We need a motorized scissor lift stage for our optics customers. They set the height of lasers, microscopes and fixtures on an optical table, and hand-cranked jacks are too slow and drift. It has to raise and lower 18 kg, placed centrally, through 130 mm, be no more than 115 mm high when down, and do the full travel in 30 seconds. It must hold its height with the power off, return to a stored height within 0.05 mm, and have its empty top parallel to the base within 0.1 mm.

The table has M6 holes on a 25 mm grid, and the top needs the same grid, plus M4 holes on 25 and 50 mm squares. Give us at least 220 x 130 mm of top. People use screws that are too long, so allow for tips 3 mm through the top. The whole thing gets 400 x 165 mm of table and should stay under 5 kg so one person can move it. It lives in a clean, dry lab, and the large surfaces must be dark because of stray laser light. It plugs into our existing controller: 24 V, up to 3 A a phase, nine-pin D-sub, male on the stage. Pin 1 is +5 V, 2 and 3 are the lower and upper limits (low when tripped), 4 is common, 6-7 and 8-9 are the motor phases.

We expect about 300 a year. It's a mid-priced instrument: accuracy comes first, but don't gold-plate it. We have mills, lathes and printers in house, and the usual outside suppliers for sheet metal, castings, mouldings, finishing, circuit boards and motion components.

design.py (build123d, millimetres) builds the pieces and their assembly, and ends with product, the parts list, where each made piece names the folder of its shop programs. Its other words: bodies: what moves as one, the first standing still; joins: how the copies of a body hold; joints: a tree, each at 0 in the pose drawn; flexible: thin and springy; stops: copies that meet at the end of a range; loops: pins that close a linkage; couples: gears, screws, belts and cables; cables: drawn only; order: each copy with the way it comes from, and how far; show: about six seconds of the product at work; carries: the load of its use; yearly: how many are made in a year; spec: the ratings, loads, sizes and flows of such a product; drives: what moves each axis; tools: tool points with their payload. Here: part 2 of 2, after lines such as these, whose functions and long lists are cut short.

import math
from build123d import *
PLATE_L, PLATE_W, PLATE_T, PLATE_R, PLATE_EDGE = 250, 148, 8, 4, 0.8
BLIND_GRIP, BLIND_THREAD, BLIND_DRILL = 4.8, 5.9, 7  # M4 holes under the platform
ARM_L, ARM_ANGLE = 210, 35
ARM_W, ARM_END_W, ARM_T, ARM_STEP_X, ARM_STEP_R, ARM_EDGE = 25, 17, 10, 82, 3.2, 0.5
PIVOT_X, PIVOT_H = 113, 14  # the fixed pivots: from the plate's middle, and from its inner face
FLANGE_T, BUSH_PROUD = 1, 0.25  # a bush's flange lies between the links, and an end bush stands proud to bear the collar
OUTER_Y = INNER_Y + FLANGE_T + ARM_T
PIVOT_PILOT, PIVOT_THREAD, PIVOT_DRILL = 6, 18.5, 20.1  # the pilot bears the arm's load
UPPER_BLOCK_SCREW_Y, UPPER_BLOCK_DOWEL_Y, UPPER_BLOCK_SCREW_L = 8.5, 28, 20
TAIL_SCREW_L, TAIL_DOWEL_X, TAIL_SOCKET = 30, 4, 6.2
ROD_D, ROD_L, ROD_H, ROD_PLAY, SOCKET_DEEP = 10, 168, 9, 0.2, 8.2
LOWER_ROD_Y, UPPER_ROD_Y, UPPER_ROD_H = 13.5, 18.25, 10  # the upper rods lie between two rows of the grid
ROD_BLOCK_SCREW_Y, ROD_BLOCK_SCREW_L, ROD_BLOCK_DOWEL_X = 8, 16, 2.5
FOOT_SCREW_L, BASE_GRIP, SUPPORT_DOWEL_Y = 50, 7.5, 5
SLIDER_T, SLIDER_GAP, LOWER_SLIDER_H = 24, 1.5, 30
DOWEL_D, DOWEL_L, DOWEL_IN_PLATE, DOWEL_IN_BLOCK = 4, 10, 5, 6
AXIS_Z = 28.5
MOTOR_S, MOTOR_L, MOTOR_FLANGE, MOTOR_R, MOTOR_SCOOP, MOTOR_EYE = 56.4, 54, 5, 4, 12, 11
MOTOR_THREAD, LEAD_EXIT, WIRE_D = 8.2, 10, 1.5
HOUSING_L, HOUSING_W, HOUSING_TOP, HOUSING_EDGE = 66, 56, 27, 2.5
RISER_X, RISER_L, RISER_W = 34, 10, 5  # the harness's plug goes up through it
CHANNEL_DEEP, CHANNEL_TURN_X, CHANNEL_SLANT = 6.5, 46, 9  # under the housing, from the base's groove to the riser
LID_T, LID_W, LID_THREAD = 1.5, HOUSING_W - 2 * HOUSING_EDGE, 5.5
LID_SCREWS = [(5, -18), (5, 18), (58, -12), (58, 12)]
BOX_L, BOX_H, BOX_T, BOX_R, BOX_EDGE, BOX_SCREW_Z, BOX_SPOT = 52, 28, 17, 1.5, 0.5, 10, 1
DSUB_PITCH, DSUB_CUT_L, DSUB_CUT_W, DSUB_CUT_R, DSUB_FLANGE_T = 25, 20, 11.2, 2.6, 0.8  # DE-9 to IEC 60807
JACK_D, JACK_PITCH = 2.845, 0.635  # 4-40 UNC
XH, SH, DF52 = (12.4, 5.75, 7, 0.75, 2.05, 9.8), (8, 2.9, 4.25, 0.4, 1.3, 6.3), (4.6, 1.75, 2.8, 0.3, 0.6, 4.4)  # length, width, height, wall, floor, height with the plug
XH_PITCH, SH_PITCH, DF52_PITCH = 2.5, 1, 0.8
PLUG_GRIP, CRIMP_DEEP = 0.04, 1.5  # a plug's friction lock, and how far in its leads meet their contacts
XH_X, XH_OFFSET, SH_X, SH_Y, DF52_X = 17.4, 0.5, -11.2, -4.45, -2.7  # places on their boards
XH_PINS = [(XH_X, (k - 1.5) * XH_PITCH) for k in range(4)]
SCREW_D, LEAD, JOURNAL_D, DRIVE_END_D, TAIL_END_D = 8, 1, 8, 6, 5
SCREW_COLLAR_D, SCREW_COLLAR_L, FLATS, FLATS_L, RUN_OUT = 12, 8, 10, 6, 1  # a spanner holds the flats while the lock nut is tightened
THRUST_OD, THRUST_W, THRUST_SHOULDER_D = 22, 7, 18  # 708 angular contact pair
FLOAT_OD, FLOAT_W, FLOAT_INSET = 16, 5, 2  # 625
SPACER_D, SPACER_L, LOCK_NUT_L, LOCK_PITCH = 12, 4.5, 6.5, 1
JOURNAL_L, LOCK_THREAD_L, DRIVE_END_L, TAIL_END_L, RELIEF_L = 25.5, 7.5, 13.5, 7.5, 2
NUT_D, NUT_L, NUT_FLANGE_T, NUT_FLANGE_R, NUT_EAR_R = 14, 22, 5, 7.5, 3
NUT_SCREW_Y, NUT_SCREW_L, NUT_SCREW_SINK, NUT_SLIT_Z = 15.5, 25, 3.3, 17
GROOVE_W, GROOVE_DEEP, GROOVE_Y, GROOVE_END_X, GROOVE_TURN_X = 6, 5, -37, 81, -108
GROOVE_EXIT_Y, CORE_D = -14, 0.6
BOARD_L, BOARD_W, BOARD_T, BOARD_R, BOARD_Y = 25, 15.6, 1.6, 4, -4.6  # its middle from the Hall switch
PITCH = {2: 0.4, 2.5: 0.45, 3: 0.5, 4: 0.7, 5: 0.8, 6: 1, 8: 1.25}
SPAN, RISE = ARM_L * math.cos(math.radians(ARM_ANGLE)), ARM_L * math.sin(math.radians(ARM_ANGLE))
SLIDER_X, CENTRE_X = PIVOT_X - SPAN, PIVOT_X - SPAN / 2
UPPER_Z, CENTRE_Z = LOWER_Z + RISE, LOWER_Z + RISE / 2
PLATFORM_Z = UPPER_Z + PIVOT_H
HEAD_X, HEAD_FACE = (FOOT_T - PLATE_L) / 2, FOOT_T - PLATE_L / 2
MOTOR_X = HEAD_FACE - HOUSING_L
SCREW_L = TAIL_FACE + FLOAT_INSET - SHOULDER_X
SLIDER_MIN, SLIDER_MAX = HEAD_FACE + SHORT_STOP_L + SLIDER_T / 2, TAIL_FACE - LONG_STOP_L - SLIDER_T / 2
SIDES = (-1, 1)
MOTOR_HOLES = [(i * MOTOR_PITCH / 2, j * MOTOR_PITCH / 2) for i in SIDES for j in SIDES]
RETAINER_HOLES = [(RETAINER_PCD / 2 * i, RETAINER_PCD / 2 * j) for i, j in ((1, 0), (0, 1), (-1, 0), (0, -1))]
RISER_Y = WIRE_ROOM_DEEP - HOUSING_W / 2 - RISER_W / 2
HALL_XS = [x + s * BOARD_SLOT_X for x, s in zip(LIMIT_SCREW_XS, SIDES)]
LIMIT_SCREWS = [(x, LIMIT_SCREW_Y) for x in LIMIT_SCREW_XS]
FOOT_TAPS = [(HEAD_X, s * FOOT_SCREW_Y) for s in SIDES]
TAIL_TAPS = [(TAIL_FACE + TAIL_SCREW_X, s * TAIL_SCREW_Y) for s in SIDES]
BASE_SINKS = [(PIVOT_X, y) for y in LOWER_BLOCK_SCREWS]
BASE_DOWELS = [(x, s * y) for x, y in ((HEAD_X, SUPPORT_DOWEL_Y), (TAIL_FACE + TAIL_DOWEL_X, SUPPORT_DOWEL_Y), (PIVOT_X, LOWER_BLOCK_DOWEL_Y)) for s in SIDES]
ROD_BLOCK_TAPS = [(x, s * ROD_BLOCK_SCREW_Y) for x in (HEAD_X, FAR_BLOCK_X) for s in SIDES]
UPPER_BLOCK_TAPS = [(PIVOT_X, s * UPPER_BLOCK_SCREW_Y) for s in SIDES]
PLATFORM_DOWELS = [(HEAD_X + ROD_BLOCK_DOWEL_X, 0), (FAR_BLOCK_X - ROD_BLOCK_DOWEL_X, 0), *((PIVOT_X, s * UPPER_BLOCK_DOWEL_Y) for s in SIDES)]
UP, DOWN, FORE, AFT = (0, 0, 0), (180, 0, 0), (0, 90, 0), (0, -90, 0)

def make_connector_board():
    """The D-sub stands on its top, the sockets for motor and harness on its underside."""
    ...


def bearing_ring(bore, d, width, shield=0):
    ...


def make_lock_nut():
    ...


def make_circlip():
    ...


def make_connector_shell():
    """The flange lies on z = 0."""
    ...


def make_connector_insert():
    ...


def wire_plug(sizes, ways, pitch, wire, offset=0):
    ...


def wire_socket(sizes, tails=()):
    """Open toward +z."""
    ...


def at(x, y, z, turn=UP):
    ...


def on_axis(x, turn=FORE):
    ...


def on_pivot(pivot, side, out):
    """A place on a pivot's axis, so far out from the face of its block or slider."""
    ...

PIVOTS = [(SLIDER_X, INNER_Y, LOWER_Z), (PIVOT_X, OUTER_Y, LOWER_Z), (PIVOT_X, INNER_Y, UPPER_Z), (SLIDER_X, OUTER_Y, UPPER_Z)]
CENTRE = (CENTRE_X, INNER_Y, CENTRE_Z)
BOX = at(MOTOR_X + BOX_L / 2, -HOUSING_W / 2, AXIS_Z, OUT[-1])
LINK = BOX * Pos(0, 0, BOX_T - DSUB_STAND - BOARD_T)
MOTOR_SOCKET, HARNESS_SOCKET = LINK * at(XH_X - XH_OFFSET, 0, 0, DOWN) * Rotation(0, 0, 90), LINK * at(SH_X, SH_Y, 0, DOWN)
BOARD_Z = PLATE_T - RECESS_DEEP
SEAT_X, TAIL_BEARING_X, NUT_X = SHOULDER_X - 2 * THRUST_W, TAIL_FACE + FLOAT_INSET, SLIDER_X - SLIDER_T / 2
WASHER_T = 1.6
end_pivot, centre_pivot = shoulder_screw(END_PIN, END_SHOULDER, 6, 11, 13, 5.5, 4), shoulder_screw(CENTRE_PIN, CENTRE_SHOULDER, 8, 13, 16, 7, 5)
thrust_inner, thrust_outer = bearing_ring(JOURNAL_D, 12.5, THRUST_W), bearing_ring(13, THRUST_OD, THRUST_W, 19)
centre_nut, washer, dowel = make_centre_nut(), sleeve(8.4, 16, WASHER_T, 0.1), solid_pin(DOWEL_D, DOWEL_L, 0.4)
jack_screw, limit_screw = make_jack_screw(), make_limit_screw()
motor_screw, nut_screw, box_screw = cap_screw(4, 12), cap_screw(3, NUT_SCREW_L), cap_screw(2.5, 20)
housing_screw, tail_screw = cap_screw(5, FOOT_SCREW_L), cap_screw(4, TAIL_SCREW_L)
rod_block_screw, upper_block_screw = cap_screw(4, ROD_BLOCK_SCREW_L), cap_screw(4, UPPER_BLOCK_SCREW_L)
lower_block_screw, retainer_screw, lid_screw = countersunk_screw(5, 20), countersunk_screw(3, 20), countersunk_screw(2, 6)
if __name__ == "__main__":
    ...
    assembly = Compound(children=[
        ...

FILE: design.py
        *[on_axis(SEAT_X + k * THRUST_W) * thrust_outer for k in (1, 0)],  # Thrust bearing outer
        on_axis(TAIL_BEARING_X) * bearing_ring(TAIL_END_D, 8.5, FLOAT_W),  # Tail bearing inner-1
        on_axis(TAIL_BEARING_X) * bearing_ring(9, FLOAT_OD, FLOAT_W, 14.4),  # Tail bearing outer-1
        on_axis(SEAT_X - SPACER_L, AFT) * make_lock_nut(),  # Lock nut-1
        on_axis(TAIL_BEARING_X + FLOAT_W) * make_circlip(),  # Circlip-1
        *[on_pivot(p, s, -PIVOT_PILOT) * end_pivot for p in PIVOTS for s in SIDES],  # End pivot screw
        *[on_pivot(CENTRE, s, 0) * centre_pivot for s in SIDES],  # Centre pivot screw
        *[on_pivot(CENTRE, s, -WASHER_T) * washer for s in SIDES],  # Centre washer
        *[on_pivot(CENTRE, s, -WASHER_T) * Rotation(*DOWN) * centre_nut for s in SIDES],  # Centre nut
        BOX * Pos(0, 0, BOX_T) * make_connector_shell(),  # Connector shell-1
        BOX * Pos(0, 0, BOX_T) * make_connector_insert(),  # Connector insert-1
        LINK * make_connector_board(),  # Connector board-1
        MOTOR_SOCKET * wire_socket(XH, [(y, -XH_OFFSET) for _, y in XH_PINS]),  # Motor socket-1
        MOTOR_SOCKET * wire_plug(XH, 4, XH_PITCH, WIRE_D, -XH_OFFSET),  # Motor plug-1
        HARNESS_SOCKET * wire_socket(SH),  # Harness socket-1
        HARNESS_SOCKET * wire_plug(SH, 6, SH_PITCH, CORE_D),  # Harness plug-1
        *[BOX * Pos(s * DSUB_PITCH / 2, 0, BOX_T + DSUB_FLANGE_T) * jack_screw for s in SIDES],  # Jack screw
        *[BOX * Pos(0, s * BOX_SCREW_Z, BOX_T - BOX_SPOT) * box_screw for s in SIDES],  # Box screw
        *[at(MOTOR_X - MOTOR_FLANGE, y, AXIS_Z + z, AFT) * motor_screw for y, z in MOTOR_HOLES],  # Motor screw
        *[at(HEAD_FACE, y, AXIS_Z + z, FORE) * retainer_screw for y, z in RETAINER_HOLES],  # Retainer screw
        *[at(MOTOR_X + x, y, AXIS_Z + HOUSING_TOP + LID_T) * lid_screw for x, y in LID_SCREWS],  # Lid screw
        *[at(SLIDER_X + SLIDER_T / 2 - NUT_SCREW_SINK, s * NUT_SCREW_Y, AXIS_Z, FORE) * nut_screw for s in SIDES],  # Flange screw
        *[at(x, y, PLATE_T + FOOT_SCREW_L - BASE_GRIP) * housing_screw for x, y in FOOT_TAPS],  # Housing screw
        *[at(x, y, PLATE_T + TAIL_SCREW_L - BASE_GRIP) * tail_screw for x, y in TAIL_TAPS],  # Tail screw
        *[at(x, y, 0, DOWN) * lower_block_screw for x, y in BASE_SINKS],  # Lower block screw
        *[at(x, y, PLATFORM_Z + BLIND_GRIP - ROD_BLOCK_SCREW_L, DOWN) * rod_block_screw for x, y in ROD_BLOCK_TAPS],  # Rod block screw
        *[at(x, y, PLATFORM_Z + BLIND_GRIP - UPPER_BLOCK_SCREW_L, DOWN) * upper_block_screw for x, y in UPPER_BLOCK_TAPS],  # Upper block screw
        *[at(x, y, BOARD_Z + BOARD_T) * limit_screw for x, y in LIMIT_SCREWS],  # Limit screw
        *[at(x, y, PLATE_T - DOWEL_IN_PLATE) * dowel for x, y in BASE_DOWELS],  # Dowel
        *[at(x, y, PLATFORM_Z + DOWEL_IN_PLATE, DOWN) * dowel for x, y in PLATFORM_DOWELS],  # Dowel
    ])


def copies(piece, *numbers):
    return [f"{piece}-{n}" for n in numbers]


def first(piece, count):
    return copies(piece, *range(1, count + 1))


def made(name, material, finish, **more):
    return {name: {"folder": name.lower().replace(" ", "_"), "material": material, "finish": finish, **more}}


def thread(male, d, pitch, z0, z1, x=0):
    return {"male": male, "d": d, "pitch": pitch, "from": [x, 0, z0], "to": [x, 0, z1]}


def put(names, way, travel):
    return {"put": [names] if isinstance(names, str) else names, "from": way, "travel": travel}


def rise_at(slider_x):
    return math.sqrt(ARM_L**2 - (PIVOT_X - slider_x) ** 2)


def hinge(name, on, moves, pivot, side, way):
    x, y, z = pivot
    return {"name": name, "type": "hinge", "on": on, "moves": moves, "at": [x, side * (y + FLANGE_T + ARM_T / 2), z], "axis": [0, way, 0], "range": SWING}


def pin(between, pivot, side):
    x, y, z = pivot
    return {"between": between, "at": [x, side * (y + FLANGE_T + ARM_T / 2), z], "axis": [0, 1, 0]}


def arm_group(n):
    way = [0, 1 if n % 2 else -1, 0]
    return {"group": f"arm {n}", "steps": [{"put": [f"Arm-{n}"]}, put([*copies("End bush", 2 * n - 1, 2 * n), f"Centre bush-{n}"], way, 15)]}


def pivot_steps(*numbers):
    """Collar, spring and shoulder screw of end pivots; odd numbers are in front."""
    return [put(f"{piece}-{n}", FRONT if n % 2 else REAR, 35) for n in numbers for piece in ("End collar", "Disc spring", "End pivot screw")]


def end_pivots(*numbers):
    return [name for piece in ("End pivot screw", "End collar", "Disc spring") for name in copies(piece, *numbers)]


def cable(d, finish, *points):
    return {"d": d, "finish": finish, "through": [["base", list(point), list(way)] for point, way in points]}


def motor_lead(k):
    """Through the box's notch and along the wire room to its plug at the far end, which gives the slack to lift the box off."""
    z, side, bend = AXIS_Z + (k - 1.5) * (WIRE_D + 0.1), -HOUSING_W / 2, 3 * WIRE_D
    mouth, end = (tuple((LINK * Pos(*XH_PINS[k], depth - XH[-1])).position) for depth in (0, CRIMP_DEEP))
    return cable(WIRE_D, "black plastic", ((MOTOR_X - LEAD_EXIT, 2 - MOTOR_S / 2, z), FRONT), ((MOTOR_X - 4, side - bend, z), PLUS_X), ((MOTOR_X + 2, side - bend, z), PLUS_X),
                 ((MOTOR_X + 15, mouth[1] + bend, z), PLUS_X), ((mouth[0] - bend, mouth[1] + bend, mouth[2]), PLUS_X), (mouth, FRONT), (end, FRONT))


def limit_core(board, core, finish):
    """From a board's plug along groove and channel, up the riser and along the wire room to the harness's plug: +5 V, output or common. Each board has a layer of three."""
    lane, layer = (core - 1) * DF52_PITCH, (0.5 - board) * DF52_PITCH
    start, plug_z = HALL_XS[board] + DF52_X - DF52[-1], BOARD_Z - DF52[1] / 2
    mouth, end = (tuple((HARNESS_SOCKET * Pos((2.5 - 2 * core - board) * SH_PITCH, 0, SH[-1] - depth)).position) for depth in (0, CRIMP_DEEP))
    x, y, z = GROOVE_TURN_X + lane, GROOVE_Y + lane, PLATE_T - GROOVE_DEEP + CORE_D + 0.25 + layer
    exit_y, turn_x, riser_x, riser_y, room_z = GROOVE_EXIT_Y + lane, MOTOR_X + CHANNEL_TURN_X - lane / 2, MOTOR_X + RISER_X - 2 + layer, RISER_Y + lane, end[2] - 1 - layer
    return cable(CORE_D, finish, ((start + CRIMP_DEEP, y, plug_z), MINUS_X), ((start, y, plug_z), MINUS_X), ((start - 6, y, z), MINUS_X), ((x + 4, y, z), MINUS_X), ((x, y + 4, z), REAR),
                 ((x, exit_y - 4, z), REAR), ((x - 4, exit_y, z), MINUS_X), ((turn_x + 3, exit_y, z), MINUS_X), ((turn_x - 5, exit_y - 5, z), (-1, -1, 0)),
                 ((MOTOR_X + RISER_X + 1, riser_y, z), MINUS_X), ((riser_x, riser_y, z + 3), ABOVE), ((riser_x, riser_y, room_z - 2.5), ABOVE), ((riser_x - 2.5, riser_y, room_z), MINUS_X),
                 ((end[0] + 5, riser_y, room_z), MINUS_X), (mouth, FRONT), (end, FRONT))


PLUS_X, MINUS_X, FRONT, REAR, ABOVE, BELOW = [1, 0, 0], [-1, 0, 0], [0, -1, 0], [0, 1, 0], [0, 0, 1], [0, 0, -1]
TRAVEL = [SLIDER_MIN - SLIDER_X, SLIDER_MAX - SLIDER_X]
LIFT = [rise_at(x) - RISE for x in (SLIDER_MIN, SLIDER_MAX)]
SWING = [math.degrees(math.asin(rise_at(x) / ARM_L)) - ARM_ANGLE for x in (SLIDER_MIN, SLIDER_MAX)]
ALUMINIUM, BLACK, BRONZE, STAINLESS = "aluminium 6061-T6", "black anodised aluminium", "phosphor bronze", "stainless steel 303"
MOTOR = "NEMA stepper motor 23, 56 x 54, D shaft 8, 1.2 N m, 2.8 A"
THRUST_BEARING = "angular contact ball bearing 708 A, 8 x 22 x 7, matched pair"
CONNECTOR = "D-sub connector DE-9, male, straight solder tails, 5 A"
SCREW_SET = "ground lead screw Tr8 x 1, hardened, ends machined, with lapped anti-backlash bronze nut"

product = {
    "name": "Motorized scissor lift stage",
    "yearly": 300,
    "pieces": {
        **made("Base plate", ALUMINIUM, BLACK),
        **made("Platform", ALUMINIUM, BLACK),
        **made("Arm", ALUMINIUM, BLACK),
        **made("Lower pivot block", ALUMINIUM, BLACK),
        **made("Upper pivot block", ALUMINIUM, BLACK),
        **made("Lower slider", ALUMINIUM, BLACK),
        **made("Upper slider", ALUMINIUM, BLACK),
        **made("Rod block", ALUMINIUM, BLACK),
        **made("Shim", "steel DC01", "blackened steel"),
        **made("Tail support", ALUMINIUM, BLACK),
        **made("Motor housing", ALUMINIUM, BLACK),
        **made("Housing lid", "aluminium 5052-H32", BLACK),
        **made("Connector box", ALUMINIUM, BLACK),
        **made("Bearing retainer", "free-cutting steel 11SMnPb30", "blackened steel"),
        **made("Bearing spacer", STAINLESS, "stainless steel"),
        **made("Guide rod", "hardened shaft steel", "ground steel"),
        **made("Guide bush", BRONZE, "bronze"),
        **made("End bush", BRONZE, "bronze"),
        **made("Centre bush", BRONZE, "bronze"),
        **made("End collar", STAINLESS, "stainless steel"),
        **made("Centre collar", STAINLESS, "stainless steel"),
        **made("Short stop", "acetal (POM)", "black plastic"),
        **made("Long stop", "acetal (POM)", "black plastic"),
        **made("Limit board", "FR4", "black plastic"),
        **made("Connector board", "FR4", "green plastic"),
        "Lead screw": {"bought": SCREW_SET, "material": "bearing steel", "finish": "ground steel", "grams": 73,
                       "threads": [thread(True, SCREW_D, LEAD, SCREW_COLLAR_L + RUN_OUT, SCREW_L), thread(True, JOURNAL_D, LOCK_PITCH, -JOURNAL_L, LOCK_THREAD_L - JOURNAL_L)]},
        "Lead nut": {"bought": SCREW_SET, "material": BRONZE, "finish": "bronze", "grams": 33,
                     "threads": [thread(False, SCREW_D, LEAD, -NUT_FLANGE_T, NUT_L), *[thread(False, 3, PITCH[3], 0, -NUT_FLANGE_T, s * NUT_SCREW_Y) for s in SIDES]]},
        "Hall switch": {"bought": "Hall limit switch A1101, SOT-23W, 3.8 to 24 V, open drain", "material": "epoxy", "finish": "black plastic", "grams": 0.02},
        "Magnet": {"bought": "MAGNET 3x3"},
        "Motor body": {"bought": MOTOR, "material": "laminated steel", "finish": BLACK, "grams": 670},
        "Motor shaft": {"bought": MOTOR, "material": "stainless steel 303", "finish": "ground steel", "grams": 30},
        "Coupling": {"bought": "flexible disc coupling 26 x 26, clamp hubs, bores 8 and 6, 1.5 N m", "material": "aluminium", "finish": "aluminium", "grams": 32},
        "Thrust bearing inner": {"bought": THRUST_BEARING, "material": "bearing steel", "finish": "ground steel", "grams": 4},
        "Thrust bearing outer": {"bought": THRUST_BEARING, "material": "bearing steel", "finish": "ground steel", "grams": 8},
        "Tail bearing inner": {"bought": "BEARING 625"},
        "Tail bearing outer": {"bought": "BEARING 625"},
        "Lock nut": {"bought": "bearing lock nut RN8, M8 x 1, with locking screw", "material": "steel", "finish": "blackened steel", "grams": 7, "threads": [thread(False, JOURNAL_D, LOCK_PITCH, 0, LOCK_NUT_L)]},
        "Circlip": {"bought": "shaft circlip DIN 471 5 x 0.6, groove 4.8 x 0.7", "material": "spring steel", "finish": "blackened spring steel", "grams": 0.09, "flexible": True},
        "End pivot screw": {"bought": "shoulder screw 8 x 20, M6, ISO 7379, h8, stainless", "material": "stainless steel 304", "finish": "stainless steel", "grams": 15, "threads": [thread(True, 6, PITCH[6], -2.6, -11)]},
        "Centre pivot screw": {"bought": "shoulder screw 10 x 25, M8, ISO 7379, h8, stainless", "material": "stainless steel 304", "finish": "stainless steel", "grams": 30, "threads": [thread(True, 8, PITCH[8], -2.6, -13)]},
        "Disc spring": {"bought": "disc spring DIN 2093 C, 16 x 8.2 x 0.4, 154 N", "material": "spring steel 51CrV4", "finish": "blackened spring steel", "grams": 0.47, "flexible": True},
        "Wave washer": {"bought": "wave spring washer 10 x 16 x 0.2, for 10 mm shaft, 30 N", "material": "spring steel", "finish": "bright steel", "grams": 0.187, "flexible": True},
        "Centre washer": {"bought": "ISO7089 M8", "finish": "blackened steel"},
        "Centre nut": {"bought": "ISO7040 M8", "finish": "blackened steel"},
        "Connector shell": {"bought": CONNECTOR, "material": "steel", "finish": "nickel", "grams": 4},
        "Connector insert": {"bought": CONNECTOR, "material": "pbt", "finish": "white plastic", "grams": 2},
        "Motor socket": {"bought": "JST XH header B4B-XH-A, 4 ways, keyed, 3 A", "material": "PA6", "finish": "white plastic", "grams": 0.4},
        "Motor plug": {"bought": "JST XH plug XHP-4, 4 crimp contacts, 3 A", "material": "PA6", "finish": "white plastic", "grams": 0.4},
        "Harness socket": {"bought": "JST SH header BM06B-SRSS-TB, 6 ways, keyed, 1 A", "material": "PA6", "finish": "white plastic", "grams": 0.12},
        "Harness plug": {"bought": "JST SH plug SHR-06V-S, 6 crimp contacts, 1 A", "material": "PA6", "finish": "white plastic", "grams": 0.1},
        "Limit socket": {"bought": "Hirose header DF52-3S-0.8H, 3 ways, keyed, 1 A", "material": "PA6", "finish": "white plastic", "grams": 0.03},
        "Limit plug": {"bought": "Hirose plug DF52-3P-0.8C, 3 crimp contacts, 1 A", "material": "PA6", "finish": "white plastic", "grams": 0.03},
        "Jack screw": {"bought": "D-sub jack screw 4-40 UNC", "material": "brass", "finish": "nickel", "grams": 0.8, "threads": [thread(True, JACK_D, JACK_PITCH, 0, -4.8)]},
        "Box screw": {"bought": "ISO4762 M2.5x20", "finish": "stainless steel"},
        "Motor screw": {"bought": "ISO4762 M4x12", "finish": "stainless steel"},
        "Retainer screw": {"bought": "ISO10642 M3x20", "finish": "blackened steel"},
        "Lid screw": {"bought": "ISO10642 M2x6", "finish": "blackened steel"},
        "Flange screw": {"bought": "ISO4762 M3x25", "finish": "blackened steel"},
        "Housing screw": {"bought": "ISO4762 M5x50", "finish": "stainless steel"},
        "Tail screw": {"bought": "ISO4762 M4x30", "finish": "stainless steel"},
        "Lower block screw": {"bought": "ISO10642 M5x20", "finish": "blackened steel"},
        "Rod block screw": {"bought": "ISO4762 M4x16", "finish": "stainless steel"},
        "Upper block screw": {"bought": "ISO4762 M4x20", "finish": "stainless steel"},
        "Limit screw": {"bought": "ISO7380 M2.5x6", "finish": "stainless steel"},
        "Dowel": {"bought": "ISO2338 4x10"},
        "Retainer pin": {"bought": "ISO2338 3x8"},
    },
    "bodies": {
        "base": ["Base plate-1"],
        "screw": ["Lead screw-1", "Motor shaft-1", "Coupling-1", "Bearing spacer-1", "Lock nut-1", "Circlip-1", "Tail bearing inner-1", *first("Thrust bearing inner", 2)],
        "lower slider": ["Lower slider-1", "Lead nut-1", "Magnet-1", *first("Flange screw", 2), *first("Guide bush", 4), *end_pivots(1, 2)],
        "front inner arm": ["Arm-1", *copies("End bush", 1, 2), "Centre bush-1", "Centre pivot screw-1", "Centre collar-1", "Wave washer-1", "Centre washer-1", "Centre nut-1"],
        "rear inner arm": ["Arm-2", *copies("End bush", 3, 4), "Centre bush-2", "Centre pivot screw-2", "Centre collar-2", "Wave washer-2", "Centre washer-2", "Centre nut-2"],
        "front outer arm": ["Arm-3", *copies("End bush", 5, 6), "Centre bush-3"],
        "rear outer arm": ["Arm-4", *copies("End bush", 7, 8), "Centre bush-4"],
        "platform": ["Platform-1", "Upper pivot block-1", *first("Rod block", 2), *first("Shim", 2), *copies("Guide rod", 3, 4), *first("Rod block screw", 4), *first("Upper block screw", 2),
                     *copies("Dowel", 7, 8, 9, 10), *end_pivots(5, 6)],
        "upper slider": ["Upper slider-1", *copies("Guide bush", 5, 6, 7, 8), *end_pivots(7, 8)],
    },
    # The springs hold each bush's flange flat on its block or slider: no end float, and the frames stay upright against 40 N across the raised platform.
    # Every screw is set with threadlocker, the pivot screws at 2.5 N m, the housing's (A4-80) at 6.5 N m: 6 kN each keep its foot seated to 22 N m.
    # The shims are kept in grades from 0.3 to 1 mm, in steps of 0.05, and drawn as for guides and pivots without play. After running in, each is changed for the grade
    # that holds the empty platform parallel to the base within 0.1 at bottom, middle and top, commonly 0.55 at the motor end and 0.7 at the far end; then its screws are locked.
    # Should a stop sleeve creep loose, it stays on its rod and stops the slider at the same place.
    "joins": [
        *[[f"End bush-{n}", f"Arm-{(n + 1) // 2}", "press"] for n in range(1, 9)],
        *[[f"Centre bush-{n}", f"Arm-{n}", "press"] for n in range(1, 5)],
        *[[f"Guide bush-{n}", "Lower slider-1" if n < 5 else "Upper slider-1", "press"] for n in range(1, 9)],
        *[[f"Dowel-{n}", "Base plate-1" if n < 7 else "Platform-1", "press"] for n in range(1, 11)],
        *[[f"{stop}-{n}", f"Guide rod-{n}", "press"] for stop in ("Short stop", "Long stop") for n in (1, 2)],
        *[[f"Hall switch-{n}", f"Limit board-{n}", "solder"] for n in (1, 2)],
        *[[f"Limit socket-{n}", f"Limit board-{n}", "solder"] for n in (1, 2)],
        *[[part, "Connector board-1", "solder"] for part in ("Connector insert-1", "Motor socket-1", "Harness socket-1")],
        *[[f"{kind} plug-{n}", f"{kind} socket-{n}", "press"] for kind, n in (("Motor", 1), ("Harness", 1), ("Limit", 1), ("Limit", 2))],
        ["Retainer pin-1", "Bearing retainer-1", "press"],
        ["Magnet-1", "Lower slider-1", "glue"],
        ["Coupling-1", "Motor shaft-1", "clamp"],
        ["Coupling-1", "Lead screw-1", "clamp"],
        ["Circlip-1", "Lead screw-1", "snap"],
    ],
    "joints": [
        {"name": "lift", "type": "slide", "on": "base", "moves": "platform", "at": [0, 0, PLATFORM_Z], "axis": ABOVE, "range": LIFT},
        {"name": "slider", "type": "slide", "on": "base", "moves": "lower slider", "at": [SLIDER_X, 0, PLATE_T + ROD_H], "axis": PLUS_X, "range": TRAVEL},
        {"name": "screw", "type": "hinge", "on": "base", "moves": "screw", "at": [SEAT_X + THRUST_W, 0, AXIS_Z], "axis": MINUS_X},
        hinge("front inner pivot", "lower slider", "front inner arm", PIVOTS[0], -1, -1),
        hinge("rear inner pivot", "lower slider", "rear inner arm", PIVOTS[0], 1, -1),
        hinge("front outer pivot", "base", "front outer arm", PIVOTS[1], -1, 1),
        hinge("rear outer pivot", "base", "rear outer arm", PIVOTS[1], 1, 1),
        {"name": "upper slider", "type": "slide", "on": "platform", "moves": "upper slider", "at": [SLIDER_X, 0, PLATFORM_Z - UPPER_ROD_H], "axis": PLUS_X, "range": TRAVEL},
    ],
    "loops": [
        *[pin([f"{name} inner arm", f"{name} outer arm"], (CENTRE_X, OUTER_Y, CENTRE_Z), s) for name, s in (("front", -1), ("rear", 1))],
        *[pin([f"{name} inner arm", "platform"], PIVOTS[2], s) for name, s in (("front", -1), ("rear", 1))],
        *[pin([f"{name} outer arm", "upper slider"], PIVOTS[3], s) for name, s in (("front", -1), ("rear", 1))],
    ],
    "couples": [{"follows": "screw", "drive": "slider", "ratio": 360 / LEAD, "between": ["Lead screw-1", "Lead nut-1"]}],
    # The limit switches trip 0.6 and 1.1 mm before these stops, 130 mm of lift apart; each board can be set by 1 mm either way.
    "stops": [
        {"joint": "slider", "at": TRAVEL[0], "between": ["Lower slider-1", "Short stop-1"]},
        {"joint": "slider", "at": TRAVEL[1], "between": ["Lower slider-1", "Long stop-1"]},
    ],
    # 18 kg and the moving parts (193 N) ask 0.43 N m at the lower switch with greased thread, pivots and guides (friction 0.1), and 0.62 N m to break away (0.15).
    # The motor's 0.9 N m running give 1180 N at the slider at 0.15, which lift 265 N from the bottom stop, more above. A stepper has no peak beyond that.
    # 600 rpm lift 14 mm/s as drawn and 4.7 at the top; near the bottom the controller slows to 150 rpm, 8.5 mm/s.
    "drives": [{"joint": "lift", "by": ["Motor body-1", "Motor shaft-1"], "rated": 265, "peak": 265, "speed": 14}],
    "tools": [{"on": "Platform-1", "at": [0, 0, PLATFORM_Z + PLATE_T], "payload_kg": 18}],
    "carries": [{"on": ["Platform-1"], "newtons": 177}],
    # In use four M6 screws hold the base flat on the bench: two in the slots at the motor end, and two in the plain holes or in the sunk slots at the far end.
    # The scissor has no guard: hands stay out of it while it runs.
    # The controller stands apart and plugs into the D-sub; its stop button cuts the driver's supply, and the screw locks itself.
    # 24 V chopper driver, 2.8 A a phase: pins 6, 7 (phase A) and 8, 9 (phase B), over the connector board to the motor's plug and its four black-sleeved 0.35 mm2 leads.
    # 5 V, 20 mA: pin 1 (plus) and pin 4 (common), over the board to the harness's plug, and by a brown and a black core to each limit board's plug.
    # Limit inputs, low at the end of travel: pin 2 from Limit board-1 (bottom, home), pin 3 from Limit board-2 (top), by the grey cores.
    # The harness is crimped and tested beforehand, and lies in the base's groove under the two boards and the housing's foot.
    "cables": [*[motor_lead(k) for k in range(4)],
               *[limit_core(board, k, f"{colour} plastic") for board in (0, 1) for k, colour in enumerate(("dark brown", "dark grey", "black"))]],
    "order": [
        {"group": "lower slider", "steps": [
            {"put": ["Lower slider-1"]},
            put(copies("Guide bush", 1, 3), MINUS_X, 15),
            put(copies("Guide bush", 2, 4), PLUS_X, 15),
            put("Magnet-1", BELOW, 8),
        ]},
        {"group": "retainer", "steps": [{"put": ["Bearing retainer-1"]}, put("Retainer pin-1", PLUS_X, 10)]},
        {"group": "drive", "steps": [
            {"put": ["Motor housing-1"]},
            put(["Thrust bearing outer-1", "Thrust bearing inner-1"], MINUS_X, 75),
            put(["Thrust bearing outer-2", "Thrust bearing inner-2"], MINUS_X, 70),
            put("@retainer", MINUS_X, 60),
            put(first("Retainer screw", 4), PLUS_X, 25),
            put(["Lead screw-1", "Lead nut-1"], PLUS_X, 50),
            put("Bearing spacer-1", MINUS_X, 60),
            put("Lock nut-1", MINUS_X, 55),
            put(copies("Guide rod", 1, 2), PLUS_X, 175),
            put(first("Short stop", 2), PLUS_X, 165),
            put("@lower slider", PLUS_X, 135),
            put(first("Flange screw", 2), PLUS_X, 30),  # tightened with the slider run down to its stops, where the screw is stiffest
            put(first("Long stop", 2), PLUS_X, 45),
            put("Tail support-1", PLUS_X, 20),
            put(["Tail bearing outer-1", "Tail bearing inner-1"], PLUS_X, 15),
            put("Circlip-1", PLUS_X, 10),
        ]},
        {"group": "upper slider", "steps": [{"put": ["Upper slider-1"]}, put(copies("Guide bush", 5, 7), MINUS_X, 15), put(copies("Guide bush", 6, 8), PLUS_X, 15)]},
        {"group": "upper guide", "steps": [{"put": ["Rod block-1"]}, put(copies("Guide rod", 3, 4), PLUS_X, 15), put("@upper slider", PLUS_X, 125), put("Rod block-2", PLUS_X, 15)]},
        {"group": "platform", "steps": [
            {"put": ["Platform-1"]},
            put(copies("Dowel", 7, 8, 9, 10), BELOW, 10),
            put(first("Shim", 2), BELOW, 10),
            put("@upper guide", BELOW, 15),
            put(first("Rod block screw", 4), BELOW, 25),
            put("Upper pivot block-1", BELOW, 15),
            put(first("Upper block screw", 2), BELOW, 30),
        ]},
        {"group": "connector board", "steps": [{"put": ["Connector board-1"]}, put(["Motor socket-1", "Harness socket-1"], REAR, 5)]},
        {"group": "connector", "steps": [
            {"put": ["Connector box-1"]},
            put(["Connector shell-1", "Connector insert-1"], FRONT, 15),
            put(first("Jack screw", 2), FRONT, 15),
            put("@connector board", REAR, 15),
            put(["Motor plug-1", "Harness plug-1"], REAR, 10),  # with the box held beside the housing
        ]},
        *[{"group": f"limit {n}", "steps": [{"put": [f"Limit board-{n}"]}, put(f"Hall switch-{n}", ABOVE, 5), put(f"Limit socket-{n}", BELOW, 5), put(f"Limit plug-{n}", MINUS_X, 12)]} for n in (1, 2)],
        *[arm_group(n) for n in range(1, 5)],
        {"put": ["Base plate-1"]},
        put(first("Dowel", 6), ABOVE, 10),
        put("Lower pivot block-1", ABOVE, 15),
        put(first("Lower block screw", 3), BELOW, 25),
        put("@limit 1", ABOVE, 10),
        put("@limit 2", ABOVE, 10),
        put(first("Limit screw", 2), ABOVE, 10),
        put("@drive", ABOVE, 40),
        put(first("Housing screw", 2) + first("Tail screw", 2), ABOVE, 60),
        put("Coupling-1", MINUS_X, 45),
        put(["Motor body-1", "Motor shaft-1"], MINUS_X, 30),
        put(first("Motor screw", 4), MINUS_X, 70),
        put("@connector", FRONT, 20),
        put(first("Box screw", 2), FRONT, 25),
        put("Housing lid-1", ABOVE, 10),
        put(first("Lid screw", 4), ABOVE, 10),
        put("@arm 1", FRONT, 45),
        put("@arm 2", REAR, 45),
        *pivot_steps(1, 2),
        put("@arm 3", FRONT, 35),
        put("@arm 4", REAR, 35),
        *pivot_steps(3, 4),
        *[put(f"{piece}-{n}", out, 45) for n, out in ((1, FRONT), (2, REAR)) for piece in ("Centre collar", "Wave washer", "Centre pivot screw")],
        *[put(f"{piece}-{n}", inward, 16) for n, inward in ((1, REAR), (2, FRONT)) for piece in ("Centre washer", "Centre nut")],
        put("@platform", ABOVE, 40),
        *pivot_steps(5, 6, 7, 8),
    ],
    "show": [{"move": {"lift": 69}, "seconds": 1.5}, {"move": {"lift": -61}, "seconds": 3}, {"move": {"lift": 0}, "seconds": 1.5}],
    "spec": {"size": [358, PLATE_W, 164], "grams": 4150, "volts": 24, "mates": [["Platform-1", "M6"], ["Motor housing-1", "NEMA 23"]],
             "work": [{"drive": "slider", "by": "motor", "out": "lift", "travel": 130, "newtons": 177, "rated": 1180}]},
}
